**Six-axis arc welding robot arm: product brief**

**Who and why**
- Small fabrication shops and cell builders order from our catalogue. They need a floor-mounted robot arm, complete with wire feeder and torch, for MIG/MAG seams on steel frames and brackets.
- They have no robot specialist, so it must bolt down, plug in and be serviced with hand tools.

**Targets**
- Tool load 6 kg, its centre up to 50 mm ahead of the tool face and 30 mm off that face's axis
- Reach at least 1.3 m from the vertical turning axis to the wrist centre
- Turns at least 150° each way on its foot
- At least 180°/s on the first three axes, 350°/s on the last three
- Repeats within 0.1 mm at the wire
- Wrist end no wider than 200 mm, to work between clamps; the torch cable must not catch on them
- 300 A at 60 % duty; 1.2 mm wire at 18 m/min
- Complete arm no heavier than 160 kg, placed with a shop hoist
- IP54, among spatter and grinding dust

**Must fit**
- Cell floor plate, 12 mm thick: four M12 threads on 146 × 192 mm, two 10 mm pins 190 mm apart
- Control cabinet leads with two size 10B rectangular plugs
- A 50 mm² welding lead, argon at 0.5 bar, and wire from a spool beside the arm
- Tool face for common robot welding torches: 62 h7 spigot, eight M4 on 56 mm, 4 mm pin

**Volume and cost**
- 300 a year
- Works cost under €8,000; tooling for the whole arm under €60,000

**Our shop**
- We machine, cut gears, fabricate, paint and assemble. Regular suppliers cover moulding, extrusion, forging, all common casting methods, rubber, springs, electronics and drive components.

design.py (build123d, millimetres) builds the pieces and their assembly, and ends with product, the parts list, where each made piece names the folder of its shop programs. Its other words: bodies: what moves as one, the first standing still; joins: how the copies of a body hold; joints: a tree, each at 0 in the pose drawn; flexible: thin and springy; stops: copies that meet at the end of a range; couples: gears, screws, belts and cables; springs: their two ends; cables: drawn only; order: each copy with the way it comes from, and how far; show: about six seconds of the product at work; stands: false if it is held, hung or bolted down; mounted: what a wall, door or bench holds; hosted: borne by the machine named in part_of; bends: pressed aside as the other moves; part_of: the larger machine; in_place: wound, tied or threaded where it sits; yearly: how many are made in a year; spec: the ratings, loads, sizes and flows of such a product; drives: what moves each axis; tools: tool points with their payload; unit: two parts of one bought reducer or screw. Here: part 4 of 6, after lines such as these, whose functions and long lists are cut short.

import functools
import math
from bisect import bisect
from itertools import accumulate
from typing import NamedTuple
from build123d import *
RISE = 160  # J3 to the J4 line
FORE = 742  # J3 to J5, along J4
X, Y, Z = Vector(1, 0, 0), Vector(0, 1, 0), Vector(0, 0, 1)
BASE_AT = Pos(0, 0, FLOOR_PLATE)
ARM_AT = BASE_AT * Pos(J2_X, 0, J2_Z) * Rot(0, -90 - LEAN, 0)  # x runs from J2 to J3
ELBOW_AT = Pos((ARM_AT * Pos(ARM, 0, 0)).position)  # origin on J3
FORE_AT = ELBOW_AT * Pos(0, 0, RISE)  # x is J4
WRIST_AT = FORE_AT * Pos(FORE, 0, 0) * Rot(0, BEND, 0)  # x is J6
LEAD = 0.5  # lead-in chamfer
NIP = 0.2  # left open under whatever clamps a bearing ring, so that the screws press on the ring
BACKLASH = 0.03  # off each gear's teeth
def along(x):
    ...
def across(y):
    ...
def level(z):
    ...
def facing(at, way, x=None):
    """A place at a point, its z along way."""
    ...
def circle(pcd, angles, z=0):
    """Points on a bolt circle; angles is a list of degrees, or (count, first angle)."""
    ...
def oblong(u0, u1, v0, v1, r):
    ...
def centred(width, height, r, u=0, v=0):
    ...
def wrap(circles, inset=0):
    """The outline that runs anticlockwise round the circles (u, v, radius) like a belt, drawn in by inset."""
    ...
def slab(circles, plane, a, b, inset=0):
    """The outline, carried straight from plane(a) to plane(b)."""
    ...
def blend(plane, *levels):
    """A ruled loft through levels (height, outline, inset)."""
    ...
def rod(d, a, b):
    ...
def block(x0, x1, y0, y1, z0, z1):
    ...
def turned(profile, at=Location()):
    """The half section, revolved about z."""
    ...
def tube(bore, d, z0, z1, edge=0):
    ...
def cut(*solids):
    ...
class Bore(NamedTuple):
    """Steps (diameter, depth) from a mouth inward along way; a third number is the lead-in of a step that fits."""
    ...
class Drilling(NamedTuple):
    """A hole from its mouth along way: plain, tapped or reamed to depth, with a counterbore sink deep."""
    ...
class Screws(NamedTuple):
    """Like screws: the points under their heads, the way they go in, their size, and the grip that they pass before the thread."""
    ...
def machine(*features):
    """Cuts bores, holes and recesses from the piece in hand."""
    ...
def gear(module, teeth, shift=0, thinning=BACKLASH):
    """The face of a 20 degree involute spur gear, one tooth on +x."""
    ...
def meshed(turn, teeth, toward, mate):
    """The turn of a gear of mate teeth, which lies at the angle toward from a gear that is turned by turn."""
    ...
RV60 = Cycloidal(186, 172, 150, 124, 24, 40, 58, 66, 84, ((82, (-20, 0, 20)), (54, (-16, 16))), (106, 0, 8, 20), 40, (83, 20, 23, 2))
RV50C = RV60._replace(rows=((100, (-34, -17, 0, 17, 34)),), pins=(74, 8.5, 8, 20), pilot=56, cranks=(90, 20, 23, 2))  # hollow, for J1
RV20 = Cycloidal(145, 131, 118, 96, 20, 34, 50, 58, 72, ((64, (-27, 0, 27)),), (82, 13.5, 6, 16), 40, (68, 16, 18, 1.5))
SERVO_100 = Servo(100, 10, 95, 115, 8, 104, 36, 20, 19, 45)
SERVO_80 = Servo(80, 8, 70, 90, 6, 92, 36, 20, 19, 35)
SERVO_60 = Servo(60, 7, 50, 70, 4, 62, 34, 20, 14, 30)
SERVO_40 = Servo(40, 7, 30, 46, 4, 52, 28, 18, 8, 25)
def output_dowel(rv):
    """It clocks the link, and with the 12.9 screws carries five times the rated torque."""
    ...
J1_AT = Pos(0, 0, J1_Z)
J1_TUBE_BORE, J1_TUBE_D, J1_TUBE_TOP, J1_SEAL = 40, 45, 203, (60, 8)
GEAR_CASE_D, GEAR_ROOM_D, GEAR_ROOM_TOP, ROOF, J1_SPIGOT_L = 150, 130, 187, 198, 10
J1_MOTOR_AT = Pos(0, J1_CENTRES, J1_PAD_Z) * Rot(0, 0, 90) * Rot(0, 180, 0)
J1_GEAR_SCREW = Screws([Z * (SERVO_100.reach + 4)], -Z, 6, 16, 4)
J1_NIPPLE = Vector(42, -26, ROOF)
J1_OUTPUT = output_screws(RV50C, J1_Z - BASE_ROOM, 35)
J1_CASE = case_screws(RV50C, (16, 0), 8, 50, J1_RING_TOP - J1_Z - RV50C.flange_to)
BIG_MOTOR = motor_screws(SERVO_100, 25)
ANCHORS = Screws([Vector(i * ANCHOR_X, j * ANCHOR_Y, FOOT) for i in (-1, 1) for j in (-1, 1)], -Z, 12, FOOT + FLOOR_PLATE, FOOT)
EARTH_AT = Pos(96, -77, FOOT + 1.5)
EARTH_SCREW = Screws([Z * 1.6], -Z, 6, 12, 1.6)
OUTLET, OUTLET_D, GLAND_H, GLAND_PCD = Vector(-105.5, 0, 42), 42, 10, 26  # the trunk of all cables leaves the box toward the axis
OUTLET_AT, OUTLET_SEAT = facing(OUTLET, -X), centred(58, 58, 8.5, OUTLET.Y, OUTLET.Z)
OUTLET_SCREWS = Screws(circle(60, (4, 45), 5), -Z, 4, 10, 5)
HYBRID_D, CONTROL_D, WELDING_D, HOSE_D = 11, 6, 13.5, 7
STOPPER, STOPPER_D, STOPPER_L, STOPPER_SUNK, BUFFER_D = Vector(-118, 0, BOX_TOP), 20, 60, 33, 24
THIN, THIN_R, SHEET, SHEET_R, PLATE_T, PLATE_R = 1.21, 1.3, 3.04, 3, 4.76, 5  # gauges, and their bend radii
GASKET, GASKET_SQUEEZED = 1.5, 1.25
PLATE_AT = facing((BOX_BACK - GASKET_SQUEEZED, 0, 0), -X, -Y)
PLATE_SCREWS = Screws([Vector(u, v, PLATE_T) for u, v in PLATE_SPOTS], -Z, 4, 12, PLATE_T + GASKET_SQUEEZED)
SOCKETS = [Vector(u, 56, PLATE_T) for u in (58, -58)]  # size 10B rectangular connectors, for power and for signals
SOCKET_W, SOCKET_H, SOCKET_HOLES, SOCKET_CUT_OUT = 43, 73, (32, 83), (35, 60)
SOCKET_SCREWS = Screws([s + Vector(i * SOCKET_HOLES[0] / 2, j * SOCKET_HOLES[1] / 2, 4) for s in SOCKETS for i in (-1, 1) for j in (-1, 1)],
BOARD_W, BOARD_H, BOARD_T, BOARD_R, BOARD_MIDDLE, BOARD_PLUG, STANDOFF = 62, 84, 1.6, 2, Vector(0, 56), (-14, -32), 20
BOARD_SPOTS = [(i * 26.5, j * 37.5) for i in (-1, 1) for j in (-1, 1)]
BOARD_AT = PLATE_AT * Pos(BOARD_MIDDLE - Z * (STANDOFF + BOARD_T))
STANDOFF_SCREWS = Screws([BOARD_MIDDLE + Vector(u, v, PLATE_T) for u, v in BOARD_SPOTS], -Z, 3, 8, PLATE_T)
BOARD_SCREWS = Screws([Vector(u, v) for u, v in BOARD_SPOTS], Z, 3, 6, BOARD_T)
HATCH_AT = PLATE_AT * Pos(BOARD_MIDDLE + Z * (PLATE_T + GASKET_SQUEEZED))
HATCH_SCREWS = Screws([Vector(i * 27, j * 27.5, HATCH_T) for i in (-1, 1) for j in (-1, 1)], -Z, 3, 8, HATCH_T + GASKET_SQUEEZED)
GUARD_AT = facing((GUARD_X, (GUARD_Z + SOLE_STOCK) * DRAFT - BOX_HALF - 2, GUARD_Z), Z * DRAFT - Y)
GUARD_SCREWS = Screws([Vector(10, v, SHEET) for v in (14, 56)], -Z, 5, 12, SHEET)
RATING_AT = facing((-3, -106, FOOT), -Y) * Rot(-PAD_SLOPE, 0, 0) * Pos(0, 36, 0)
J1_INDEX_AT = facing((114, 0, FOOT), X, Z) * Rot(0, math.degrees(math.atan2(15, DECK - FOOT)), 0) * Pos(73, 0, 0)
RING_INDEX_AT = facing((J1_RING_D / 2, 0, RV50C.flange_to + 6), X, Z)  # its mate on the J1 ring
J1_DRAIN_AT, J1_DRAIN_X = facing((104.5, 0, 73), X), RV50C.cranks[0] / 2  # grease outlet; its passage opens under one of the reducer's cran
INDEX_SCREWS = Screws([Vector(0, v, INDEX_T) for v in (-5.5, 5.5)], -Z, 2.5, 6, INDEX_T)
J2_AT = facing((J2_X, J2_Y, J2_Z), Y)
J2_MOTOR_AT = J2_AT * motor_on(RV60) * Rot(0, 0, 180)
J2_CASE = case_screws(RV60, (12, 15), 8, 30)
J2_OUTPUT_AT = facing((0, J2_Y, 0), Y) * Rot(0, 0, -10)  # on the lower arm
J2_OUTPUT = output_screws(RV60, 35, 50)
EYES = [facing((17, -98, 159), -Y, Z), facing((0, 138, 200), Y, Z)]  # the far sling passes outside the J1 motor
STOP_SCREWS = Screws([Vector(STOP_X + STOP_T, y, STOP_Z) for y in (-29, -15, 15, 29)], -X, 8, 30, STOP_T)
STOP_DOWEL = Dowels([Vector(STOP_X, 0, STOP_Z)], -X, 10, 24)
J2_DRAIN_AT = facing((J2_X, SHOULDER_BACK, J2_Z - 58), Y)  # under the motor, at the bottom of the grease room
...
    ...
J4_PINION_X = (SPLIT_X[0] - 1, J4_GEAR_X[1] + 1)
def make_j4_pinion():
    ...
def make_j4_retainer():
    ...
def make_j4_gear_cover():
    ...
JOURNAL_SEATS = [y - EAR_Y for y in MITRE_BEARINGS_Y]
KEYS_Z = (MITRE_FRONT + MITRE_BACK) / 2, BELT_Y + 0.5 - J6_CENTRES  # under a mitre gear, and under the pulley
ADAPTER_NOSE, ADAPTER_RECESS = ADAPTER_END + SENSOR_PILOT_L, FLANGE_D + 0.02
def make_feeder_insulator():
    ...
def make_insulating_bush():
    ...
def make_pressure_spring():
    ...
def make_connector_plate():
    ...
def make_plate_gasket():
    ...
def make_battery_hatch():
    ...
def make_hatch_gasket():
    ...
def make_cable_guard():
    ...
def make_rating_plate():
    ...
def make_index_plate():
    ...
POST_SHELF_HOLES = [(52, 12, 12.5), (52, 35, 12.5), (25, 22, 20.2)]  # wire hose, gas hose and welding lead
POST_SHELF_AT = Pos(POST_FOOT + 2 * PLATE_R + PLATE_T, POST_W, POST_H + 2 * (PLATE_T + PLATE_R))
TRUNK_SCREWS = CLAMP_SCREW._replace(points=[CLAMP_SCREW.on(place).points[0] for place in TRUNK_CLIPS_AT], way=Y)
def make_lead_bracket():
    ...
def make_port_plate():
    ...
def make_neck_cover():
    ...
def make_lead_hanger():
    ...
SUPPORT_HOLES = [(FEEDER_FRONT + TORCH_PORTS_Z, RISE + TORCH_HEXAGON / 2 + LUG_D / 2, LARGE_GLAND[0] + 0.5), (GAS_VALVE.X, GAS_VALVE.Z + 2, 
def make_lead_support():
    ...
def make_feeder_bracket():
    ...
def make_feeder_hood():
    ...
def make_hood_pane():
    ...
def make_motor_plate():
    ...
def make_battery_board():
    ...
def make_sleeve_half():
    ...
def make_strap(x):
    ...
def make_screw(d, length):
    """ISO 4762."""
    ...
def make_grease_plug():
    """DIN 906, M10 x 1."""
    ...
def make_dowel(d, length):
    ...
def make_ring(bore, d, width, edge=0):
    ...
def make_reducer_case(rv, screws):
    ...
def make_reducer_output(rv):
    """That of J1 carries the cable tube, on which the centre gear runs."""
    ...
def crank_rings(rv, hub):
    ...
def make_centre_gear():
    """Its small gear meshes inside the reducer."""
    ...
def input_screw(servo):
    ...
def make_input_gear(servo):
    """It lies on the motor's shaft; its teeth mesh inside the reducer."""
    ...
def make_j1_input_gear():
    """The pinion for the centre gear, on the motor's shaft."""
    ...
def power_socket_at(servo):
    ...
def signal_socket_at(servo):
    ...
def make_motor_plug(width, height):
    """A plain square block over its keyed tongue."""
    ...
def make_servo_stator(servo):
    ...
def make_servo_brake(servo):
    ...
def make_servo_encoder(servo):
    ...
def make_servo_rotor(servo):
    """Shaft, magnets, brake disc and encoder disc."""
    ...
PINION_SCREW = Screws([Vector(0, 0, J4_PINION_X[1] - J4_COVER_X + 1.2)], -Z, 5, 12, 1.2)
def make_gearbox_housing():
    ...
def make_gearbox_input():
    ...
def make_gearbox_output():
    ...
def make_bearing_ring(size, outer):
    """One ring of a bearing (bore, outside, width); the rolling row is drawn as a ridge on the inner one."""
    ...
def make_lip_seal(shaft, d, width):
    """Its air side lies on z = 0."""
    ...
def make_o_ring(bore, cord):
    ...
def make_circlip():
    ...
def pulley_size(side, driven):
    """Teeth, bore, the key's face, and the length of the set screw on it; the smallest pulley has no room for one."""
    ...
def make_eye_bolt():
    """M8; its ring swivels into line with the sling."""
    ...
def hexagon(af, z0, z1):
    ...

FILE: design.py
def make_grease_nipple():
    """DIN 71412 A, M6."""
    with BuildPart() as nipple:
        add(turned([(2.5, -5.5), (6, -5.5, 0.6), (6, 3), (4.9, 4.4), (4.9, 5.8), (6.5, 6.8), (6.5, 7.9), (3.2, 10.5), (0, 10.5), (0, 0), (2.5, 0)]))
        add(hexagon(7, 0, 3))
    return nipple.part


def make_standoff():
    with BuildPart() as standoff:
        add(hexagon(5.5, 0, STANDOFF))
        cut(rod(3, (0, 0, 0), (0, 0, STANDOFF)))
    return standoff.part


def make_lock_nut():
    """ISO 10511, M3."""
    with BuildPart() as nut:
        add([hexagon(5.5, 0, 2.4), turned([(0, 2.4), (5.2, 2.4), (5.2, 4, 0.4), (0, 4)])])
        cut(rod(3, (0, 0, 0), (0, 0, 4)))
    return nut.part


def make_hole_plug():
    return lathe_work([(0, -8), (6.9, -8, 0.6), (6.9, 0), (9, 0), (9, 1.2, 0.4), (0, 1.2)])


def make_ear_plug():
    return lathe_work([(0, -3.5), (ACCESS_D + 0.3, -3.5, 0.6), (ACCESS_D + 0.3, 0), (MITRE_ROOM - 0.5, 0), (MITRE_ROOM - 0.5, 1, 0.3), (0, 1)])


SOCKET_INSERT = centred(SOCKET_CUT_OUT[0] - 1, SOCKET_CUT_OUT[1] - 3, 2)


def make_socket():
    """Bulkhead housing of size 10B with its insert."""
    with BuildPart() as socket:
        add(slab(centred(SOCKET_W, SOCKET_HOLES[1] + 10, 4), level, 0, 4))
        add(slab(centred(SOCKET_W, SOCKET_H, 5), level, 4, 24))
        add(slab(SOCKET_INSERT, level, -12, 28))
        add([rod(12, (-SOCKET_W / 2 - 2, v, 14), (SOCKET_W / 2 + 2, v, 14)) for v in (-22, 22)])  # pivots of the locking lever
        machine(*SOCKET_SCREWS._replace(points=[p - SOCKETS[0] for p in SOCKET_SCREWS.points[:4]]).clear())
    return socket.part


def make_plug_hood():
    with BuildPart() as hood:
        add(blend(level, (24, centred(SOCKET_W, SOCKET_H, 5), 0), (56, centred(SOCKET_W - 1, SOCKET_H, 5), 0), (70, centred(SOCKET_W - 3, SOCKET_H - 14, 5, v=-1), 0)))
        cut(slab(SOCKET_INSERT, level, 24, 28))
    return hood.part


INSERT_OUTLINE = centred(OUTLET_D + 3, OUTLET_D + 3, 18)


def make_harness_gland():
    """A split frame; its screws squeeze the insert round the cables and onto the box."""
    with BuildPart() as frame:
        add(slab(centred(53, 53, 5), level, 0, OUTLET_SCREWS.grip))
        add(turned(tube(0, 52, 0, GLAND_H, 1)))
        cut(slab(INSERT_OUTLINE, level, 0, GLAND_H - 2), rod(OUTLET_D - 1, (0, 0, 0), (0, 0, GLAND_H)))
        machine(*OUTLET_SCREWS.clear())
    return frame.part


def make_gland_insert():
    """Slit to each hole, so that it takes cables with their plugs on."""
    with BuildPart() as insert:
        with BuildSketch():
            add(Face(wrap(INSERT_OUTLINE)))
            Circle(CONTROL_D / 2, mode=Mode.SUBTRACT)
            with PolarLocations(GLAND_PCD / 2, 6, 30):
                Circle(HYBRID_D / 2, mode=Mode.SUBTRACT)
        extrude(amount=GLAND_H - 1)
    return insert.part

def make_cable_gland(size, bore):
    """Body, seal and dome nut, drawn tight on the cable."""
    d, spanner, height, _, nut = size
    with BuildPart() as gland:
        add(turned([(0, -PLATE_T - nut - 1), (d, -PLATE_T - nut - 1, 0.7), (d, 0), (0.96 * spanner, 0), (0.96 * spanner, height, 0.15 * spanner), (0, height)]))
        add([hexagon(spanner, 0, 0.22 * height), hexagon(spanner, 0.28 * height, 0.64 * height)])
        cut(rod(bore, Z * -height, Z * height))
    return gland.part


def make_gland_nut(size):
    d, _, _, spanner, thickness = size
    with BuildPart() as nut:
        add(hexagon(spanner, -PLATE_T - thickness, -PLATE_T))
        cut(rod(d, Z * (-PLATE_T - thickness), Z * 0))
    return nut.part


def make_conduit_flange():
    with BuildPart() as flange:
        add(slab([(0, 0, 20), (0, 21, 5.5)], level, 0, 4))
        add(slab([(0, 0, 20), (0, -21, 5.5)], level, 0, 4))
        add(turned(tube(0, 34, 0, 12, 1)))
        cut(rod(29, (0, 0, 0), (0, 0, 12)))
        machine(*GLAND_SCREWS.clear())
    return flange.part


def make_conduit_clip(bore):
    t = CLAMP_SCREW.grip
    eye = Vector(-bore / 2 - CLIP_EYE, 0, bore / 2 + t)
    with BuildPart() as clip:
        add(block(eye.X, 8, -7, 7, 0, t))
        add(rod(bore + 2 * t, eye - Y * 7, eye + Y * 7))
        cut(rod(bore, eye - Y * 7, eye + Y * 7))
        machine(*CLAMP_SCREW.clear())
    return clip.part


def make_lead_coupling():
    """Panel socket with the plug of the welding lead."""
    return lathe_work([(0, -22), (20, -22, 1), (20, 0), (28, 0), (28, 5), (22, 5), (22, 24), (25, 26), (25, 44), (20, 50), (16, 60), (0, 60)])


def make_coupling_nut():
    with BuildPart() as nut:
        add(hexagon(27, -PLATE_T - 6, -PLATE_T))
        cut(rod(20, (0, 0, -12), (0, 0, 0)))
    return nut.part


HINGE_PIN = Vector(HINGE_X, 13.5, FEEDER_TOP + HOOD_T + 2.5)
HINGE_SCREWS = Screws([Vector(HINGE_X + k, HINGE_PIN.Y + 12, FEEDER_TOP + HOOD_T + 1.5) for k in (-16, 16)], -Z, 3, 8, 1.5)
HOOD_EDGE = HOOD_Y + FEEDER_TOP + HOOD_T - HOOD_FOOT - HOOD_H + HOOD_TOP
HOOD_SCREWS = Screws([Vector(p.X, HOOD_EDGE - 9, p.Z) for p in HINGE_SCREWS.points], -Z, 3, 8, HINGE_SCREWS.grip + HOOD_T)
ROLL_SCREWS = Screws([Vector(x, -9.4, z) for x, z in ROLLS], Y, 4, 8, 0)
ROLL_DOGS = circle(22, (2, 0))
FEEDER_MOTOR_AT = facing((-56, CASE_BACK, 205), Y)
FEEDER_MOTOR_SCREWS = Screws(circle(84, (2, 45), 6), -Z, 5, 14, 6)
TORCH_SOCKET_AT, WIRE_INLET_AT = facing((FEEDER_FRONT, 0, RISE), X), facing((FEEDER_BACK, 0, RISE), -X)
KNOB_THREADS = [{"male": False, "d": KNOB_THREAD, "pitch": KNOB_PITCH, "from": [p.X, p.Y, FEEDER_TOP + HOOD_T], "to": [p.X, p.Y, FEEDER_TOP + HOOD_T - 20]} for p in SPRING_SEATS.values()]
FEEDER_THREADS = [*FEEDER_SCREWS.tapped(10), *HINGE_SCREWS.tapped(), *ROLL_SCREWS.tapped()[::2], *FEEDER_MOTOR_SCREWS.on(FEEDER_MOTOR_AT).tapped(), *TORCH_FLANGE_SCREWS.on(TORCH_SOCKET_AT).tapped(FEEDER_WALL),
                  Drilling(WIRE_INLET_AT.position, X, 8, 12, "tapped")]
PRESSURE_THREADS = dict(zip((-1, 1), ROLL_SCREWS.tapped()[1::2]))
LUG_THREAD = LUG_SCREW.on(LUG_AT).tapped(10)


def make_hinge_leaf(moving):
    z, way = FEEDER_TOP + HOOD_T, -1 if moving else 1
    knuckles = [(-7.9, 7.9)] if moving else [(-HINGE_L / 2, -8), (8, HINGE_L / 2)]
    with BuildPart() as leaf:
        add(block(HINGE_X - HINGE_L / 2, HINGE_X + HINGE_L / 2, *sorted((HINGE_PIN.Y + way * 3.2, HINGE_PIN.Y + way * 18)), z, z + 1.5))
        for a, b in knuckles:
            add([rod(5, HINGE_PIN + X * a, HINGE_PIN + X * b), block(HINGE_X + a, HINGE_X + b, *sorted((HINGE_PIN.Y, HINGE_PIN.Y + way * 4)), z, z + 1.2)])
        add(rod(2.5 + 0.1 * moving, HINGE_PIN - X * 20, HINGE_PIN + X * 20), mode=Mode.SUBTRACT if moving else Mode.ADD)
        machine(*(HOOD_SCREWS if moving else HINGE_SCREWS).clear())
    return leaf.part


def outward(side, a, b):
    """The x of two places that lie so far from the feeder's middle, toward its rear or its front."""
    return sorted(FEED_X + side * s for s in (a, b))


def pressure_pivot(side, y):
    return Vector(FEED_X + side * PRESSURE_PIVOT, y, RISE)


def make_feeder_body():
    """Frame, gear case and guides of a four-roll feeder."""
    top, (face, back), lift = FEEDER_TOP + HOOD_T, FRAME_Y, math.radians(PRESSURE_LIFT)
    lifted = RISE + (KNOB_SPAN + 8 - PRESSURE_PIVOT) * math.sin(lift) + (PRESSURE_FOOT[1] - RISE) * math.cos(lift)
    with BuildPart() as body:
        add(block(FEEDER_BACK + 2, FEEDER_FRONT - 2, HOOD_Y + 5, back, FEEDER_FOOT, FEEDER_FOOT + 10))
        add(block(FEEDER_BACK, FEEDER_FRONT, face, back, FEEDER_FOOT + 4, 236))
        add(block(FEEDER_FRONT - FEEDER_WALL, FEEDER_FRONT, -14, back, FEEDER_FOOT + 4, GAS_VALVE.Z - 14))
        add(slab(oblong(FEEDER_BACK + 2, FEEDER_FRONT - 2, CASE_FOOT, top, 8), across, back, CASE_BACK))
        add([rod(6, p, (p.X, face, p.Z)) for p in ROLL_SCREWS.points[::2]])
        for x0, x1, y in ((FEEDER_BACK, -132, face), (FEED_X - 7, FEED_X + 7, 1.6), (-38, FEEDER_FRONT, face)):  # wire guides
            add(block(x0, x1, -9, y, RISE - 7.5, RISE + 7.5))
        add([block(FEEDER_BACK, FEEDER_BACK + 8, -9, face, FEEDER_FOOT + 4, RISE), block(FEED_X - 4, FEED_X + 4, -9, 1.6, FEEDER_FOOT + 4, RISE)])  # their posts
        add(block(FEEDER_FRONT, FEEDER_FRONT + 14, -14, back, GAS_VALVE.Z - 14, GAS_VALVE.Z + 14))  # gas valve
        add(rod(6, GAS_VALVE, GAS_VALVE + Y * GAS_NIPPLE_Y))
        keeper = (LATCH_AT * Pos(0, 0, CATCH_DEPTH)).position
        add(block(keeper.X - 8, keeper.X + 8, keeper.Y, keeper.Y + 3, FEEDER_FOOT + 10, keeper.Z + 16))  # steel keeper, as large as the hood's magnet
        for side, seat in SPRING_SEATS.items():
            cut(block(*outward(side, 7, KNOB_SPAN + 9), face, back + 0.1, RISE - 7, RISE + 52))  # bed of the pressure arm
            cut(block(*outward(side, KNOB_SPAN - 10, KNOB_SPAN + 9), back, KNOB_Y + 9, PRESSURE_FOOT[0], lifted))  # its foot stops on the floor and the roof of this window
            cut(rod(KNOB_THREAD + 0.5, seat, (seat.X, seat.Y, top - 20)), rod(KNOB_THREAD, seat, (seat.X, seat.Y, top)))
            add(turned([(0, 0.3), (9, 0.3), (9, 1.8), (6, 1.8), (6, back - face + 0.1), (0, back - face + 0.1)], facing(pressure_pivot(side, face), Y)))
        cut(rod(2, (FEEDER_BACK, 0, RISE), (FEEDER_FRONT, 0, RISE)), TORCH_SOCKET_AT * rod(TORCH_SPIGOT + 0.1, (0, 0, -FEEDER_WALL), (0, 0, 0)))
        machine(Bore(Vector(FEED_PINION[0], face, FEED_PINION[1]), Y, [(8.05, 20), (10.05, 26.1)]))
        machine(*FEEDER_THREADS)
    return body.part


def make_pressure_arm(side):
    """It carries an upper roll, the foot for its spring, and a pin to lift it by."""
    (face, back), roll, seat = FRAME_Y, ROLL_SCREWS.points[side + 2], SPRING_SEATS[side]
    grip = Vector(FEED_X + side * (KNOB_SPAN - 1), face + 0.1, RISE + 34)
    outline = [(pressure_pivot(side, 0).X, RISE, 6), (FEED_X + side * (KNOB_SPAN + 2), PRESSURE_FOOT[1], 6), (grip.X, grip.Z, 6), (roll.X, roll.Z, 8)]
    with BuildPart() as arm:
        add(slab(outline[::side], across, face + 0.1, back + 0.05))
        add(block(*outward(side, KNOB_SPAN - 8, KNOB_SPAN + 8), back, KNOB_Y + 8, *PRESSURE_FOOT))
        add([rod(10, seat, seat + Z * 3), rod(6, roll, (roll.X, face + 0.1, roll.Z)), rod(8, grip, grip - Y * 18)])
        machine(Bore(pressure_pivot(side, face), Y, [(9.2, 1.85), (6.05, 7)]), PRESSURE_THREADS[side])
    return arm.part


def make_tension_knob():
    """Its stem ends on the spring at z = 0."""
    top = KNOB_TOP - PRESSURE_FOOT[1] - PRESSURE_FITTED
    with BuildPart() as knob:
        add(turned([(0, -3), (10, -3, LEAD), (10, 0), (KNOB_THREAD, 0, 0.8), (KNOB_THREAD, top - 8), (KNOB_D, top - 8, 1), (KNOB_D, top, 1.5), (0, top)]))
        cut(*[rod(5, p, p + Z * 8) for p in circle(KNOB_D + 3, (8, 0), top - 8)])
    return knob.part


def make_feeder_motor():
    with BuildPart() as motor:
        add(turned([(0, 0), (72, 0), (72, 12), (66, 12), (66, 78, 3), (40, 78), (40, 88, 2), (0, 88)]))
        add([slab([(0, 0, 24), (p.X, p.Y, 6)], level, 0, p.Z) for p in FEEDER_MOTOR_SCREWS.points])
        machine(*FEEDER_MOTOR_SCREWS.clear())
    return motor.part


def make_feed_roll():
    return lathe_work([(6.05, 0), (ROLL_D, 0, 0.3), (ROLL_D, 1.1), (ROLL_D - 1, 1.8), (ROLL_D, 2.5), (ROLL_D, 9, LEAD), (20, 9), (20, 11, 1), (6.05, 11)], *[Drilling(p, Z, 4.05, 9) for p in ROLL_DOGS])


def make_roll_gear():
    """Two dogs drive the roll that lies on it."""
    with BuildPart() as roll_gear:
        extrude(gear(ROLL_MODULE, ROLL_TEETH), amount=ROLL_GEAR_W, dir=Z)
        add([rod(4, p, p + Z * (ROLL_GEAR_W + 4)) for p in ROLL_DOGS])
        cut(rod(6.05, (0, 0, 0), (0, 0, ROLL_GEAR_W)))
    return roll_gear.part


def make_feed_pinion():
    """The output of the feed unit's gear case."""
    with BuildPart() as pinion:
        extrude(gear(ROLL_MODULE, FEED_TEETH), amount=ROLL_GEAR_W - 0.3, dir=Z)
        add(turned([(0, -26.25), (10, -26.25), (10, -20.25), (8, -20.25), (8, 0), (0, 0)]))
    return pinion.part


def make_wire_inlet():
    with BuildPart() as fitting:
        add(turned([(2, -9), (8, -9, 0.75), (8, 0), (11, 0), (11, 22, 1), (2, 22)]))
        add(hexagon(16, 4.5, 13) - rod(2, (0, 0, 0), (0, 0, 22)))
    return fitting.part


def socket_metal():
    """The torch socket before it is drilled."""
    return [hexagon(11, 3 - FEEDER_WALL, TORCH_FLANGE_T), turned(tube(0, 20, TORCH_FLANGE_T, TORCH_SOCKET_L)), hexagon(TORCH_HEXAGON, TORCH_PORTS_Z - 8, TORCH_PORTS_Z + 8),
            rod(6, Z * TORCH_PORTS_Z, (GAS_NIPPLE_Y, 0, TORCH_PORTS_Z))]


def make_socket_flange():
    with BuildPart() as flange:
        add([slab([(0, 0, TORCH_HEXAGON / 2), (p.X, p.Y, 5.5)], level, 0, TORCH_FLANGE_T) for p in TORCH_FLANGE_SCREWS.points])
        add(turned([(0, -FEEDER_WALL), (TORCH_SPIGOT, -FEEDER_WALL, LEAD), (TORCH_SPIGOT, 0), (26, 0), (26, TORCH_SOCKET_L, 1), (0, TORCH_SOCKET_L)]))
        add(slab(oblong(-SHROUD_SIDE, SHROUD_SIDE, -17, TORCH_HEXAGON / 2 - SHROUD_SUNK, 3), level, TORCH_PORTS_Z - SHROUD_HALF, TORCH_PORTS_Z + SHROUD_HALF))
        add(LUG_AT * block(-SHROUD_HALF - 4, -SHROUD_HALF, -SHROUD_HALF, SHROUD_HALF, -SHROUD_SUNK, BOOT_TOP))  # it closes the boot's open end
        add(rod(11, Z * TORCH_PORTS_Z, (GAS_NIPPLE_Y, 0, TORCH_PORTS_Z)))
        cut(*socket_metal(), rod(2, (0, 0, -FEEDER_WALL), (0, 0, 0)))
        machine(*TORCH_FLANGE_SCREWS.clear())
    return flange.part


def make_torch_socket():
    gas = Vector(-GAS_OFFSET, 0, TORCH_PORTS_Z)
    nipple = Vector(GAS_NIPPLE_Y, 0, TORCH_PORTS_Z)
    with BuildPart() as socket:
        add(socket_metal())
        cut(rod(2, (0, 0, -FEEDER_WALL), (0, 0, TORCH_SOCKET_L)), rod(3, gas + X * 1.5, nipple), rod(3, gas - Z * 2, gas + Z * TORCH_SOCKET_L))
        machine(*LUG_THREAD)
    return socket.part


def make_cable_lug():
    with BuildPart() as lug:
        add(slab([(0, 0, 9), (18, 0, 7)], level, 0, LUG_T))
        add(rod(LUG_D, (18, 0, LUG_D / 2), (LUG_L, 0, LUG_D / 2)))
        cut(rod(8.4, (0, 0, 0), (0, 0, LUG_T)))
    return lug.part


def make_terminal_boot():
    """It slides along the lead over the lug, and grips its barrel."""
    with BuildPart() as boot:
        add(slab(oblong(-SHROUD_HALF, SHROUD_HALF, -2.5, BOOT_TOP, 2), along, -SHROUD_HALF, 28))
        add(rod(LUG_D + 4, (28, 0, LUG_D / 2), (BOOT_END, 0, LUG_D / 2)))
        cut(block(-SHROUD_HALF, SHROUD_SIDE, -SHROUD_HALF, SHROUD_HALF, -3, -SHROUD_SUNK), block(-SHROUD_HALF, 26, -9.5, 9.5, -SHROUD_SUNK, LUG_D + 0.2))
        cut(rod(LUG_D - 0.5, (26, 0, LUG_D / 2), (BOOT_END, 0, LUG_D / 2)))
    return boot.part


def make_hood_catch():
    """Flush pull with a magnet; it snaps into the hood."""
    with BuildPart() as catch:
        add(slab(oblong(-9, 9, -18, 18, 2), level, -2, 0))
        add(slab(oblong(-7, 7, -15, 15, 1), level, 0, CATCH_DEPTH))
        add(block(-7.5, 7.5, -6, 6, HOOD_T, HOOD_T + 1.5))
        cut(slab(oblong(-5, 5, -4, 13, 1), level, -2, 6))
    return catch.part


SHANK_SCREWS_AT = [Rot(0, 0, a) * facing((SHANK_FLAT + SHANK_SCREW_L, 0, SHANK_SCREW_Z), X) for a in (0, 90)]
SHANK_THREADS = [Drilling(place.position, -Plane(place).z_dir, 6, SHANK_SCREW_L, "tapped") for place in SHANK_SCREWS_AT]


def shank_key(play=0):
    return block(-SHANK_D / 2 - 2.5 - play, -SHANK_FLAT, -SHANK_KEY / 2 - play, SHANK_KEY / 2 + play, SENSOR_END - SHANK_L + 2 - play, SENSOR_END)


def sensor_ball(d):
    return Pos(0, 0, SENSOR_PIVOT) * Solid.make_sphere(d / 2)


def make_sensor_body():
    """The fixed half; its mouth ends the mount's tilt."""
    start, (band, end), recess, tilt = ADAPTER_END, SENSOR_BAND, ADAPTER_NOSE + NIP, math.radians(SENSOR_TILT)
    mouth = SENSOR_STEM / math.cos(tilt) + 2 * (SENSOR_NOSE - SENSOR_PIVOT) * math.tan(tilt)
    with BuildPart() as body:
        add(turned([(SHANK_D, recess), (SENSOR_PILOT, recess), (SENSOR_PILOT, start, 0.3), (82, start, LEAD), (82, start + 6), (79, start + 7), (79, band), (74, band), (74, end), (BOOT_SEAT, end), (BOOT_SEAT, SENSOR_NOSE, LEAD),
                    (mouth, SENSOR_NOSE), (mouth, SENSOR_PIVOT), (SHANK_D, SENSOR_PIVOT)]))
        cut(*[rod(8, p, p + Z * 40) for p in SENSOR_SCREWS.points], *[Rot(0, 0, 22.5 + 45 * k) * block(36.5, 45, -4, 4, start + 6, start + 46) for k in range(8)])  # flutes for the screws
        cut(sensor_ball(SENSOR_BALL + 0.1))
        machine(*SENSOR_SCREWS.clear(), *SENSOR_DOWEL.mates())
    return body.part


def make_sensor_mount():
    """The moving half, which takes the torch."""
    floor, neck = SENSOR_END - SHANK_L - 0.5, SENSOR_NOSE + 8
    with BuildPart() as mount:
        add(sensor_ball(SENSOR_BALL))
        add(turned([(0, SENSOR_PIVOT), (SENSOR_STEM, SENSOR_PIVOT), (SENSOR_STEM, neck), (MOUNT_D, neck, 1), (MOUNT_D, SENSOR_END, 1), (0, SENSOR_END)]))
        cut(block(-40, 40, -40, 40, SENSOR_PIVOT - 40, SENSOR_PIVOT - 10), shank_key(0.01))
        machine(Bore(Z * SENSOR_END, -Z, [(SHANK_D, SENSOR_END - floor, LEAD), (32, SENSOR_END - ADAPTER_END)]), *SHANK_THREADS)
    return mount.part


def make_sensor_boot():
    """A rubber sleeve over the gap between the halves, with holes for the key of the set screws."""
    start, rear, front = SENSOR_BAND[1], BOOT_SEAT - 1.6, MOUNT_D - 1.4
    with BuildPart() as boot:
        add(turned([(rear, start), (78, start), (80, start + 6), (82, start + 13), (82, start + 19), (79, start + 21), (79, SENSOR_END - 8), (75, SENSOR_END - 2), (66, SENSOR_END - 1), (front, SENSOR_END - 1),
                    (front, SENSOR_END - 5), (71, SENSOR_END - 5), (74, SENSOR_END - 9), (74, start + 19), (77, start + 17), (77, start + 13), (75, SENSOR_NOSE), (rear, SENSOR_NOSE)]))
        cut(*[place * rod(6.5, (0, 0, 0), (0, 0, 12)) for place in SHANK_SCREWS_AT])
    return boot.part


def make_torch_holder():
    start, shank = SENSOR_END - SHANK_L, SHANK_D - 0.02
    with BuildPart() as holder:
        add(turned([(26, start), (shank, start, 1), (shank, SENSOR_END), (62, SENSOR_END), (62, SENSOR_END + 5), (57, SENSOR_END + 7), (56, SENSOR_END + 24), (43, SENSOR_END + 34), (42, HOLDER_END - 6), (38, HOLDER_END - 5),
                    (36, HOLDER_END, 1), (NECK_D, HOLDER_END), (NECK_D, SENSOR_END + 30), (26, SENSOR_END + 30)]))
        add(shank_key())
        cut(*[place * block(-8, 8, -3.5, 3.5, -SHANK_SCREW_L, 0) for place in SHANK_SCREWS_AT])
    return holder.part


def make_swan_neck():
    start = SENSOR_END + 30
    with BuildPart() as neck_tube:
        with BuildLine(Plane.XZ) as path:
            straight = Line((start, 0), (NECK_STRAIGHT, 0))
            bend = JernArc(straight @ 1, straight % 1, NECK_R, -NECK_ANGLE)
            Line(bend @ 1, bend @ 1 + (bend % 1) * NECK_TAIL)
        with BuildSketch(along(start)):
            Circle(NECK_D / 2)
            Circle(3, mode=Mode.SUBTRACT)
        sweep(path=path.line)
    return neck_tube.part


def make_tip_holder():
    """The gas leaves by its four cross holes; the nozzle that guides it to the arc is taken off."""
    return lathe_work([(3, 0), (16.5, 0, LEAD), (16.5, 9), (14, 10), (14, TIP_HOLDER_L - 4), (10, TIP_HOLDER_L), (6, TIP_HOLDER_L), (6, TIP_HOLDER_L - 9), (3, TIP_HOLDER_L - 9)],
                      *[Drilling(Z * GAS_HOLES_Z - way * 7, way, 1.5, 14) for way in (X, Y)])


def make_contact_tip():
    """M6, for 1.2 mm wire."""
    return lathe_work([(1.3, -8), (6, -8, LEAD), (6, 0), (7, 0), (6.5, 14), (3, TIP_L), (1.3, TIP_L)])


# ================================================================ places
J5_AT = FORE_AT * Pos(FORE, 0, 0)  # the wrist centre, on the forearm
J4_LINE, J6_LINE = ELBOW_AT * J4_AT, WRIST_AT * J6_AT
J1_SEAT, J2_SEAT, J3_SEAT = BASE_AT * J1_AT, BASE_AT * J2_AT, ELBOW_AT * J3_AT
J2_HUB, J3_HUB = ARM_AT * J2_OUTPUT_AT, ARM_AT * J3_OUTPUT_AT
MOTOR = {1: BASE_AT * J1_MOTOR_AT, 2: BASE_AT * J2_MOTOR_AT, 3: ELBOW_AT * J3_MOTOR_AT, 4: ELBOW_AT * J4_MOTOR_AT, 5: FORE_AT * wrist_motor_at(-1), 6: FORE_AT * wrist_motor_at(1)}
GEARBOX = ELBOW_AT * GEARBOX_AT
STATOR = MOTOR | {5: MOTOR[5] * Rot(0, 0, 180)}  # the sockets of both wrist motors face down
SERVOS = {1: SERVO_100, 2: SERVO_100, 3: SERVO_80, 4: SERVO_60, 5: SERVO_40, 6: SERVO_40}
POWER_PLUG = {k: STATOR[k] * power_socket_at(SERVOS[k]) for k in (3, 4, 5, 6)}  # those of the main motors are drawn with them
SIGNAL_PLUG = {k: STATOR[k] * signal_socket_at(servo) for k, servo in SERVOS.items()}
POWER_PLUG_SIZE, SIGNAL_PLUG_SIZE = (15, 13), (12, 11)
J4_MESH = Rot(0, 0, (180 + math.degrees(2 * BACKLASH / J4_MODULE)) / J4_PINION_TEETH)
J6_PINION_LINE, MITRE_LINE, JOURNAL_LINE = WRIST_AT * J6_PINION_AT, J5_AT * MITRE_SHAFT_AT, WRIST_AT * JOURNAL_AT
PULLEY = {(side, driven): FORE_AT * facing((FORE, side * BELT_Y, 0) if driven else (belt_drive(side)[3], side * BELT_Y, MOTOR_Z), Y * side) for side in BELTS for driven in (0, 1)}
SMALL_BEARINGS = [J6_PINION_LINE * Pos(0, 0, x) for x in PINION_BEARINGS_X]
MITRE_BEARINGS = [JOURNAL_LINE * Pos(0, 0, z) for z in JOURNAL_SEATS]
MITRES = MITRE_LINE, J6_PINION_LINE
INDEX_PLACES = BASE_AT * J1_INDEX_AT, ELBOW_AT * J4_INDEX_AT, J4_LINE * TUBE_INDEX_AT, J1_SEAT * RING_INDEX_AT
DRAINS = [at * Pos(0, 0, -1.5) for at in (BASE_AT * J1_DRAIN_AT, BASE_AT * J2_DRAIN_AT, ELBOW_AT * J3_DRAIN_AT, ELBOW_AT * J4_DRAIN_AT)]
SLING_EYES = BASE_AT * EYES[0], BASE_AT * EYES[1], ELBOW_AT * TOP_EYE
GLAND, TORCH_SOCKET = BASE_AT * OUTLET_AT, ELBOW_AT * TORCH_SOCKET_AT
SUPPORT_GLANDS = [ELBOW_AT * facing((x, HEAD_HALF + PLATE_T, z), Y) for x, z, _ in SUPPORT_HOLES]
LOWER_TURNS = [meshed(0, FEED_TEETH, math.degrees(math.atan2(z - FEED_PINION[1], x - FEED_X)), ROLL_TEETH) for x, z in ROLLS[::2]]
ROLL_TURNS = [turn for lower in LOWER_TURNS for turn in (lower, meshed(lower, ROLL_TEETH, 90, ROLL_TEETH))]
ROLL_PLACES = [ELBOW_AT * facing((x, ROLL_GEAR_Y, z), -Y) * Rot(0, 0, turn) for (x, z), turn in zip(ROLLS, ROLL_TURNS)]
FEED_PINION_AT = ELBOW_AT * facing((FEED_PINION[0], ROLL_GEAR_Y, FEED_PINION[1]), -Y)
SLEEVE_AT = ARM_AT * Pos(0, ARM_Y, 0)
TIP_AT = WRIST_AT * NECK_END_AT * Pos(0, 0, TIP_HOLDER_L)


def shelf_hole(k):
    u, v, _ = POST_SHELF_HOLES[k]
    return BASE_AT * POST_AT * POST_SHELF_AT * Pos(v, -u, 0)


HOSE_GLANDS = *(shelf_hole(k) * facing(Z * -PLATE_T, -Z) for k in (0, 1)), SUPPORT_GLANDS[1]
KEYED = [(MITRES[0], KEYS_Z[0]), (MITRES[1], KEYS_Z[0]), (MITRE_LINE, KEYS_Z[1]), (PULLEY[-1, 0], 0), (PULLEY[-1, 1], 0), (PULLEY[1, 0], 0)]  # each shaft, and where its key lies


def set_screw_at(hub, flat_at, length):
    return hub * facing((flat_at + length, 0, 0), X)


def pulley_screw_at(side, driven):
    return set_screw_at(PULLEY[side, driven], *pulley_size(side, driven)[2:])


# Each set of screws: its pattern, where that lies, and the body that it belongs to.
SCREWS = {
    "Anchor screw": (ANCHORS, BASE_AT, "base"),
    "Gland screw": (OUTLET_SCREWS, GLAND, "base"),
    "Base index screw": (INDEX_SCREWS, INDEX_PLACES[0], "base"),
    "Earth screw": (EARTH_SCREW, BASE_AT * EARTH_AT, "base"),
    "Connector plate screw": (PLATE_SCREWS, BASE_AT * PLATE_AT, "base"),
    "Socket screw": (SOCKET_SCREWS, BASE_AT * PLATE_AT, "base"),
    "Standoff screw": (STANDOFF_SCREWS, BASE_AT * PLATE_AT, "base"),
    "Board screw": (BOARD_SCREWS, BASE_AT * BOARD_AT, "base"),
    "Hatch screw": (HATCH_SCREWS, BASE_AT * HATCH_AT, "base"),
    "Guard screw": (GUARD_SCREWS, BASE_AT * GUARD_AT, "base"),
    "J1 output screw": (J1_OUTPUT, J1_SEAT, "base"),
    "J1 case screw": (J1_CASE, J1_SEAT, "turret"),
    "J1 motor screw": (BIG_MOTOR, MOTOR[1], "turret"),
    "J1 gear screw": (J1_GEAR_SCREW, MOTOR[1], "J1 rotor"),
    "Stop screw": (STOP_SCREWS, BASE_AT, "turret"),
    "Ring index screw": (INDEX_SCREWS, INDEX_PLACES[3], "turret"),
    "Lead bracket screw": (POST_SCREWS, BASE_AT * POST_AT, "turret"),
    "Trunk clip screw": (TRUNK_SCREWS, BASE_AT, "turret"),
    "Clip screw": (CLAMP_SCREW, BASE_AT * CLAMP_AT, "turret"),
    "J2 case screw": (J2_CASE, J2_SEAT, "turret"),
    "J2 motor screw": (BIG_MOTOR, MOTOR[2], "turret"),
    "J2 gear screw": (input_screw(SERVO_100), MOTOR[2], "J2 rotor"),
    "J2 output screw": (J2_OUTPUT, J2_HUB, "lower arm"),
    "J3 output screw": (J3_OUTPUT, J3_HUB, "lower arm"),
    "Spare screw": (SPARE_SCREW, ARM_AT * SPARE_PAD_AT, "lower arm"),
    "J3 case screw": (J3_CASE, J3_SEAT, "elbow"),
    "J3 motor screw": (J3_MOTOR, MOTOR[3], "elbow"),
    "J3 gear screw": (input_screw(SERVO_80), MOTOR[3], "J3 rotor"),
    "Retainer screw": (RETAINER_SCREWS, J4_LINE, "elbow"),
    "Gear cover screw": (J4_COVER_SCREWS, J4_LINE, "elbow"),
    "Gearbox screw": (GEARBOX_SCREWS, GEARBOX, "elbow"),
    "J4 motor screw": (J4_MOTOR, MOTOR[4], "elbow"),
    "Pinion screw": (PINION_SCREW, GEARBOX, "J4 pinion"),
    "Conduit flange screw": (GLAND_SCREWS, ELBOW_AT * GLAND_AT, "elbow"),
    "Port plate screw": (PORT_SCREWS, ELBOW_AT * PORT_AT, "elbow"),
    "Neck cover screw": (THROAT_SCREWS, ELBOW_AT * THROAT_AT, "elbow"),
    "Hanger screw": (GUSSET_SCREWS, ELBOW_AT * GUSSET_AT, "elbow"),
    "Support screw": (SUPPORT_SCREWS, ELBOW_AT * SUPPORT_AT, "elbow"),
    "Elbow index screw": (INDEX_SCREWS, INDEX_PLACES[1], "elbow"),
    "Saddle screw": (SADDLE_SCREWS, ELBOW_AT * SADDLE_AT, "elbow"),
    "Feeder screw": (FEEDER_SCREWS, ELBOW_AT, "elbow"),
    "Feeder motor screw": (FEEDER_MOTOR_SCREWS, ELBOW_AT * FEEDER_MOTOR_AT, "elbow"),
    "Roll screw": (ROLL_SCREWS, ELBOW_AT, None),  # the upper two lift with their arms
    "Socket flange screw": (TORCH_FLANGE_SCREWS, TORCH_SOCKET, "elbow"),
    "Lug screw": (LUG_SCREW, TORCH_SOCKET * LUG_AT, "elbow"),
    "Hinge screw": (HINGE_SCREWS, ELBOW_AT, "elbow"),
    "Hood screw": (HOOD_SCREWS, ELBOW_AT, "hood"),
    "Tube screw": (TUBE_SCREWS, J4_LINE, "forearm"),
    "Fork screw": (FORK_SCREWS, FORE_AT, "forearm"),
    "Tube index screw": (INDEX_SCREWS, INDEX_PLACES[2], "forearm"),
    "Near shield screw": (shield_screws(-1), FORE_AT, "forearm"),

    "Far shield screw": (shield_screws(1), FORE_AT, "forearm"),
    "J5 case screw": (WAVE_SCREWS, J5_AT * WAVE_AT, "forearm"),
    "J5 motor screw": (WRIST_MOTOR_SCREWS, MOTOR[5], "forearm"),
    "J6 motor screw": (WRIST_MOTOR_SCREWS, MOTOR[6], "forearm"),
    "J5 plate screw": (MOTOR_PLATE_SCREWS, MOTOR[5], "forearm"),
    "J6 plate screw": (MOTOR_PLATE_SCREWS, MOTOR[6], "forearm"),
    "Near cover screw": (cover_screws(-1), FORE_AT, "forearm"),
    "Far cover screw": (cover_screws(1), FORE_AT, "forearm"),
    "J5 output screw": (EAR_SCREWS, WRIST_AT * WAVE_AT, "wrist"),
    "Journal screw": (JOURNAL_SCREWS, JOURNAL_LINE, "wrist"),
    "Cap screw": (CAP_SCREWS, J6_LINE, "wrist"),
    "Flange screw": (FLANGE_SCREWS, J6_LINE, "flange"),
    "Sensor screw": (SENSOR_SCREWS, J6_LINE, "flange"),
}
STRONG_SCREWS = ("J1 output screw", "J1 case screw", "J2 output screw", "J2 case screw", "J3 output screw", "J3 case screw", "Stop screw")  # class 12.9
BLACK_SCREWS = ("Anchor screw", "Gear cover screw", "Near cover screw", "Far cover screw")
# Each set of dowels likewise, and the piece that it is pressed in.
DOWELS = {
    "J1 dowel": (output_dowel(RV50C), J1_SEAT, "base", "J1 reducer output"),
    "Stop dowel": (STOP_DOWEL, BASE_AT, "turret", "Turret"),
    "J2 dowel": (output_dowel(RV60), J2_HUB, "lower arm", "J2 reducer output"),
    "J3 dowel": (output_dowel(RV20), J3_HUB, "lower arm", "J3 reducer output"),
    "Gear cover dowel": (J4_COVER_DOWELS, J4_LINE, "elbow", "Elbow"),
    "Spring pin": (SPRING_PINS, J4_LINE, "forearm", "J4 shaft"),
    "Tube dowel": (TUBE_DOWEL, J4_LINE, "forearm", "J4 shaft"),
    "Fork dowel": (FORK_DOWEL, FORE_AT, "forearm", "Forearm tube"),
    "J5 dowel": (EAR_DOWEL, WRIST_AT * WAVE_AT, "wrist", "J5 reducer output"),
    "Cap dowel": (CAP_DOWELS, J6_LINE, "wrist", "Wrist housing"),
    "Sensor dowel": (SENSOR_DOWEL, J6_LINE, "flange", "Insulating adapter"),
}


@functools.cache
def one(make, *sizes):
    """Each shape is built once, however many copies it has."""
    return make(*sizes)


def screws(name):
    pattern, frame, _ = SCREWS[name]
    return [place * one(make_screw, pattern.d, pattern.length) for place in pattern.places(frame)]


def dowels(name):
    pattern, frame, _, _ = DOWELS[name]
    return [place * one(make_dowel, pattern.d, pattern.length) for place in pattern.places(frame)]


if __name__ == "__main__":
    assembly = Compound(children=[
        BASE_AT * make_base(),  # Base-1
        BASE_AT * PLATE_AT * Pos(0, 0, -GASKET_SQUEEZED) * make_plate_gasket(),  # Plate gasket-1
        BASE_AT * PLATE_AT * make_connector_plate(),  # Connector plate-1
        BASE_AT * PLATE_AT * Pos(SOCKETS[0]) * one(make_socket),  # Base socket-1
        BASE_AT * PLATE_AT * Pos(SOCKETS[1]) * one(make_socket),  # Signal socket-1
        BASE_AT * PLATE_AT * Pos(SOCKETS[0]) * one(make_plug_hood),  # Plug hood-1
        BASE_AT * PLATE_AT * Pos(SOCKETS[1]) * one(make_plug_hood),  # Signal hood-1
        *[BASE_AT * BOARD_AT * Pos(u, v, BOARD_T) * one(make_standoff) for u, v in BOARD_SPOTS],  # Standoff
        BASE_AT * BOARD_AT * make_battery_board(),  # Battery board-1
        BASE_AT * HATCH_AT * Pos(0, 0, -GASKET_SQUEEZED) * make_hatch_gasket(),  # Hatch gasket-1
        BASE_AT * HATCH_AT * make_battery_hatch(),  # Battery hatch-1
        GLAND * make_harness_gland(),  # Harness gland-1
        GLAND * make_gland_insert(),  # Gland insert-1
        BASE_AT * Pos(STOPPER - Z * STOPPER_SUNK) * make_dowel(STOPPER_D, STOPPER_L),  # Stop pin-1
        BASE_AT * Pos(STOPPER) * make_ring(STOPPER_D - 0.4, BUFFER_D, STOPPER_L - STOPPER_SUNK - 2),  # Stop sleeve-1
        *[place * one(make_grease_plug) for place in DRAINS],  # Grease plug
        BASE_AT * EARTH_AT * make_ring(6.4, 12, EARTH_SCREW.grip),  # Earth washer-1
        BASE_AT * GUARD_AT * make_cable_guard(),  # Cable guard-1
        BASE_AT * RATING_AT * make_rating_plate(),  # Rating plate-1
        *[place * one(make_index_plate) for place in INDEX_PLACES],  # Index plate
        J1_SEAT * make_reducer_output(RV50C),  # J1 reducer output-1
        J1_SEAT * make_centre_gear(),  # J1 centre gear-1
        *crank_rings(RV50C, J1_SEAT) + crank_rings(RV60, J2_HUB),  # Crank O-ring
        *crank_rings(RV20, J3_HUB),  # J3 crank O-ring
        J1_SEAT * make_reducer_case(RV50C, J1_CASE),  # J1 reducer case-1
        *[place * Pos(0, 0, RV60.flange_to + 6.4) * one(make_o_ring, RV60.body - 3, 2) for place in (J1_SEAT, J2_SEAT)],  # Large O-ring
        J1_SEAT * make_j1_ring(),  # J1 ring-1
        J1_SEAT * Pos(0, 0, sum(RING_GROOVE[1:]) / 2) * make_o_ring(RING_GROOVE[0], 2),  # Gear room O-ring-1
        BASE_AT * Pos(0, 0, GEAR_ROOM_TOP + J1_SEAL[1]) * Rot(180, 0, 0) * make_lip_seal(J1_TUBE_D, *J1_SEAL),  # J1 seal-1
        BASE_AT * make_turret(),  # Turret-1
        BASE_AT * make_j1_stop(),  # J1 stop-1
        *[place * one(make_eye_bolt) for place in SLING_EYES],  # Eye bolt
        BASE_AT * POST_AT * make_lead_bracket(),  # Lead bracket-1
        *[place * one(make_cable_gland, SMALL_GLAND, HOSE_D) for place in HOSE_GLANDS],  # Hose gland
        *[place * one(make_gland_nut, SMALL_GLAND) for place in HOSE_GLANDS],  # Hose gland nut
        shelf_hole(2) * make_lead_coupling(),  # Lead coupling-1
        shelf_hole(2) * make_coupling_nut(),  # Coupling nut-1
        BASE_AT * CLAMP_AT * make_conduit_clip(HARNESS_D),  # Conduit clip-1
        *[BASE_AT * place * one(make_conduit_clip, TRUNK_D) for place in TRUNK_CLIPS_AT],  # Trunk clip
        *[MOTOR[k] * one(make_servo_stator, SERVO_100) for k in (1, 2)],  # Main motor stator
        *[MOTOR[k] * one(make_servo_brake, SERVO_100) for k in (1, 2)],  # Main motor brake
        *[MOTOR[k] * one(make_servo_encoder, SERVO_100) for k in (1, 2)],  # Main motor encoder
        *[MOTOR[k] * one(make_servo_rotor, SERVO_100) for k in (1, 2)],  # Main motor rotor
        MOTOR[1] * make_j1_input_gear(),  # J1 input gear-1
        MOTOR[2] * make_input_gear(SERVO_100),  # J2 input gear-1
        J2_SEAT * make_reducer_case(RV60, J2_CASE),  # J2 reducer case-1
        J2_HUB * make_reducer_output(RV60),  # J2 reducer output-1
        ARM_AT * make_lower_arm(),  # Lower arm-1
        *[place * one(make_grease_nipple) for place in (ARM_AT * NIPPLES[0], ARM_AT * NIPPLES[1], BASE_AT * Pos(J1_NIPPLE))],  # Grease nipple
        *[SLEEVE_AT * Rot(turn, 0, 0) * one(make_sleeve_half) for turn in (0, 180)],  # Sleeve half
        SLEEVE_AT * make_strap(STRAPS[0]),  # Lower strap-1
        SLEEVE_AT * make_strap(STRAPS[1]),  # Upper strap-1
        J3_HUB * make_reducer_output(RV20),  # J3 reducer output-1
        J3_SEAT * make_reducer_case(RV20, J3_CASE),  # J3 reducer case-1
        J3_SEAT * Pos(0, 0, RV20.flange_to + 6.4) * make_o_ring(RV20.body - 3, 2),  # Small O-ring-1
        ELBOW_AT * make_elbow(),  # Elbow-1
        MOTOR[3] * make_servo_stator(SERVO_80),  # J3 motor stator-1
        MOTOR[3] * make_servo_brake(SERVO_80),  # J3 motor brake-1
        MOTOR[3] * make_servo_encoder(SERVO_80),  # J3 motor encoder-1
        MOTOR[3] * make_servo_rotor(SERVO_80),  # J3 motor rotor-1
        MOTOR[3] * make_input_gear(SERVO_80),  # J3 input gear-1
        ELBOW_AT * GLAND_AT * make_conduit_flange(),  # Conduit flange-1
        ELBOW_AT * PORT_AT * make_port_plate(),  # Port plate-1
        ELBOW_AT * THROAT_AT * make_neck_cover(),  # Neck cover-1
        ELBOW_AT * GUSSET_AT * make_lead_hanger(),  # Lead hanger-1
        ELBOW_AT * SUPPORT_AT * make_lead_support(),  # Lead support-1
        SUPPORT_GLANDS[0] * make_cable_gland(LARGE_GLAND, WELDING_D),  # Lead gland-1
        SUPPORT_GLANDS[0] * make_gland_nut(LARGE_GLAND),  # Lead gland nut-1
        J4_LINE * Pos(0, 0, J4_BEARING_X) * make_bearing_ring(J4_BEARING, True),  # J4 bearing outer ring-1
        J4_LINE * Pos(0, 0, J4_BEARING_X) * make_bearing_ring(J4_BEARING, False),  # J4 bearing inner ring-1
        J4_LINE * make_j4_retainer(),  # J4 retainer-1
        J4_LINE * Pos(0, 0, J4_SEAT + 13) * Rot(180, 0, 0) * make_lip_seal(TUBE_SEAL, 100, 10),  # J4 front seal-1
        J4_LINE * make_j4_shaft(),  # J4 shaft-1
        J4_LINE * Rot(0, 0, -SPLIT_TURN) * make_j4_split_gear(),  # J4 split gear-1
        *[J4_LINE * place * facing((SPRING_R, -POCKET_END, POCKET_FLOOR + SPRING_D / 2), Y) * one(make_gear_spring) for place in SPRING_PLACES],  # Gear spring
        J4_LINE * Pos(0, 0, SPLIT_X[0] - CIRCLIP_T) * make_circlip(),  # Gear circlip-1
        J4_LINE * make_j4_gear_cover(),  # J4 gear cover-1
        J4_LINE * Pos(0, 0, HEAD_BACK - 9) * make_lip_seal(SPLIT_SEAT, 80, 8),  # J4 rear seal-1
        GEARBOX * make_gearbox_housing(),  # J4 gearbox housing-1
        MOTOR[4] * make_gearbox_input(),  # J4 gearbox input-1
        GEARBOX * J4_MESH * make_gearbox_output(),  # J4 gearbox output-1
        ELBOW_AT * PINION_AT * J4_MESH * make_j4_pinion(),  # J4 pinion-1
        ELBOW_AT * PINION_AT * Pos(0, 0, J4_PINION_X[1]) * make_ring(5.3, 20, PINION_SCREW.grip),  # Pinion washer-1
        MOTOR[4] * make_servo_stator(SERVO_60),  # J4 motor stator-1
        MOTOR[4] * make_servo_brake(SERVO_60),  # J4 motor brake-1
        MOTOR[4] * make_servo_encoder(SERVO_60),  # J4 motor encoder-1
        MOTOR[4] * make_servo_rotor(SERVO_60),  # J4 motor rotor-1
        ELBOW_AT * SADDLE_AT * make_feeder_bracket(),  # Feeder bracket-1
        ELBOW_AT * make_feeder_insulator(),  # Feeder insulator-1
        *[ELBOW_AT * Pos(p + Z * FEEDER_WASHER[2]) * one(make_insulating_bush) for p in FEEDER_SCREWS.points],  # Insulating bush
        *[ELBOW_AT * Pos(p) * one(make_ring, *FEEDER_WASHER) for p in FEEDER_SCREWS.points],  # Feeder washer
        ELBOW_AT * make_feeder_body(),  # Feeder body-1
        ELBOW_AT * FEEDER_MOTOR_AT * make_feeder_motor(),  # Feeder motor-1
        FEED_PINION_AT * make_feed_pinion(),  # Feed pinion-1
        ELBOW_AT * make_pressure_arm(-1),  # Rear pressure arm-1
        ELBOW_AT * make_pressure_arm(1),  # Front pressure arm-1
        *[ELBOW_AT * Pos(p) * one(make_pressure_spring) for p in SPRING_SEATS.values()],  # Pressure spring
        *[ELBOW_AT * Pos(p + Z * PRESSURE_FITTED) * one(make_tension_knob) for p in SPRING_SEATS.values()],  # Tension knob
        *[place * one(make_roll_gear) for place in ROLL_PLACES],  # Roll gear
        *[place * Pos(0, 0, ROLL_GEAR_W) * one(make_feed_roll) for place in ROLL_PLACES],  # Feed roll
        TORCH_SOCKET * make_socket_flange(),  # Socket flange-1
        TORCH_SOCKET * make_torch_socket(),  # Torch socket-1
        TORCH_SOCKET * LUG_AT * make_cable_lug(),  # Cable lug-1
        TORCH_SOCKET * LUG_AT * Pos(0, 0, LUG_T) * make_ring(8.4, 16, WASHER_T),  # Lug washer-1
        TORCH_SOCKET * LUG_AT * make_terminal_boot(),  # Terminal boot-1
        ELBOW_AT * WIRE_INLET_AT * make_wire_inlet(),  # Wire inlet-1
        ELBOW_AT * make_hinge_leaf(False),  # Hinge fixed leaf-1
        ELBOW_AT * make_hinge_leaf(True),  # Hinge moving leaf-1
        ELBOW_AT * HOOD_AT * make_feeder_hood(),  # Feeder hood-1
        ELBOW_AT * HOOD_AT * Pos(0, 0, HOOD_T) * make_hood_pane(),  # Hood pane-1
        ELBOW_AT * LATCH_AT * make_hood_catch(),  # Hood catch-1
        *[ELBOW_AT * facing(p - Z * HOOD_SCREWS.grip, -Z) * one(make_lock_nut) for p in HOOD_SCREWS.points],  # Hood nut
        J4_LINE * make_forearm_tube(),  # Forearm tube-1
        J4_LINE * Pos(0, 0, TUBE[0][1] - WEAR_L) * make_ring(WEAR_BORE, TUBE_SEAL, WEAR_L),  # Wear sleeve-1
        FORE_AT * make_fork(),  # Fork-1
        *[FORE_AT * facing(h.at + h.way * (FORK_STEP - FORK_FLOOR - 2), -h.way) * one(make_hole_plug) for h in FORK_FIXTURE_HOLES],  # Hole plug
        FORE_AT * make_near_cover(),  # Near cover-1
        FORE_AT * make_far_cover(),  # Far cover-1
        *[MOTOR[k] * one(make_motor_plate) for k in (5, 6)],  # Motor plate
        *[STATOR[k] * one(make_servo_stator, SERVO_40) for k in (5, 6)],  # Wrist motor stator
        *[STATOR[k] * one(make_servo_brake, SERVO_40) for k in (5, 6)],  # Wrist motor brake
        *[STATOR[k] * one(make_servo_encoder, SERVO_40) for k in (5, 6)],  # Wrist motor encoder
        *[MOTOR[k] * one(make_servo_rotor, SERVO_40) for k in (5, 6)],  # Wrist motor rotor
        *[POWER_PLUG[k] * one(make_motor_plug, *POWER_PLUG_SIZE) for k in POWER_PLUG],  # Power plug
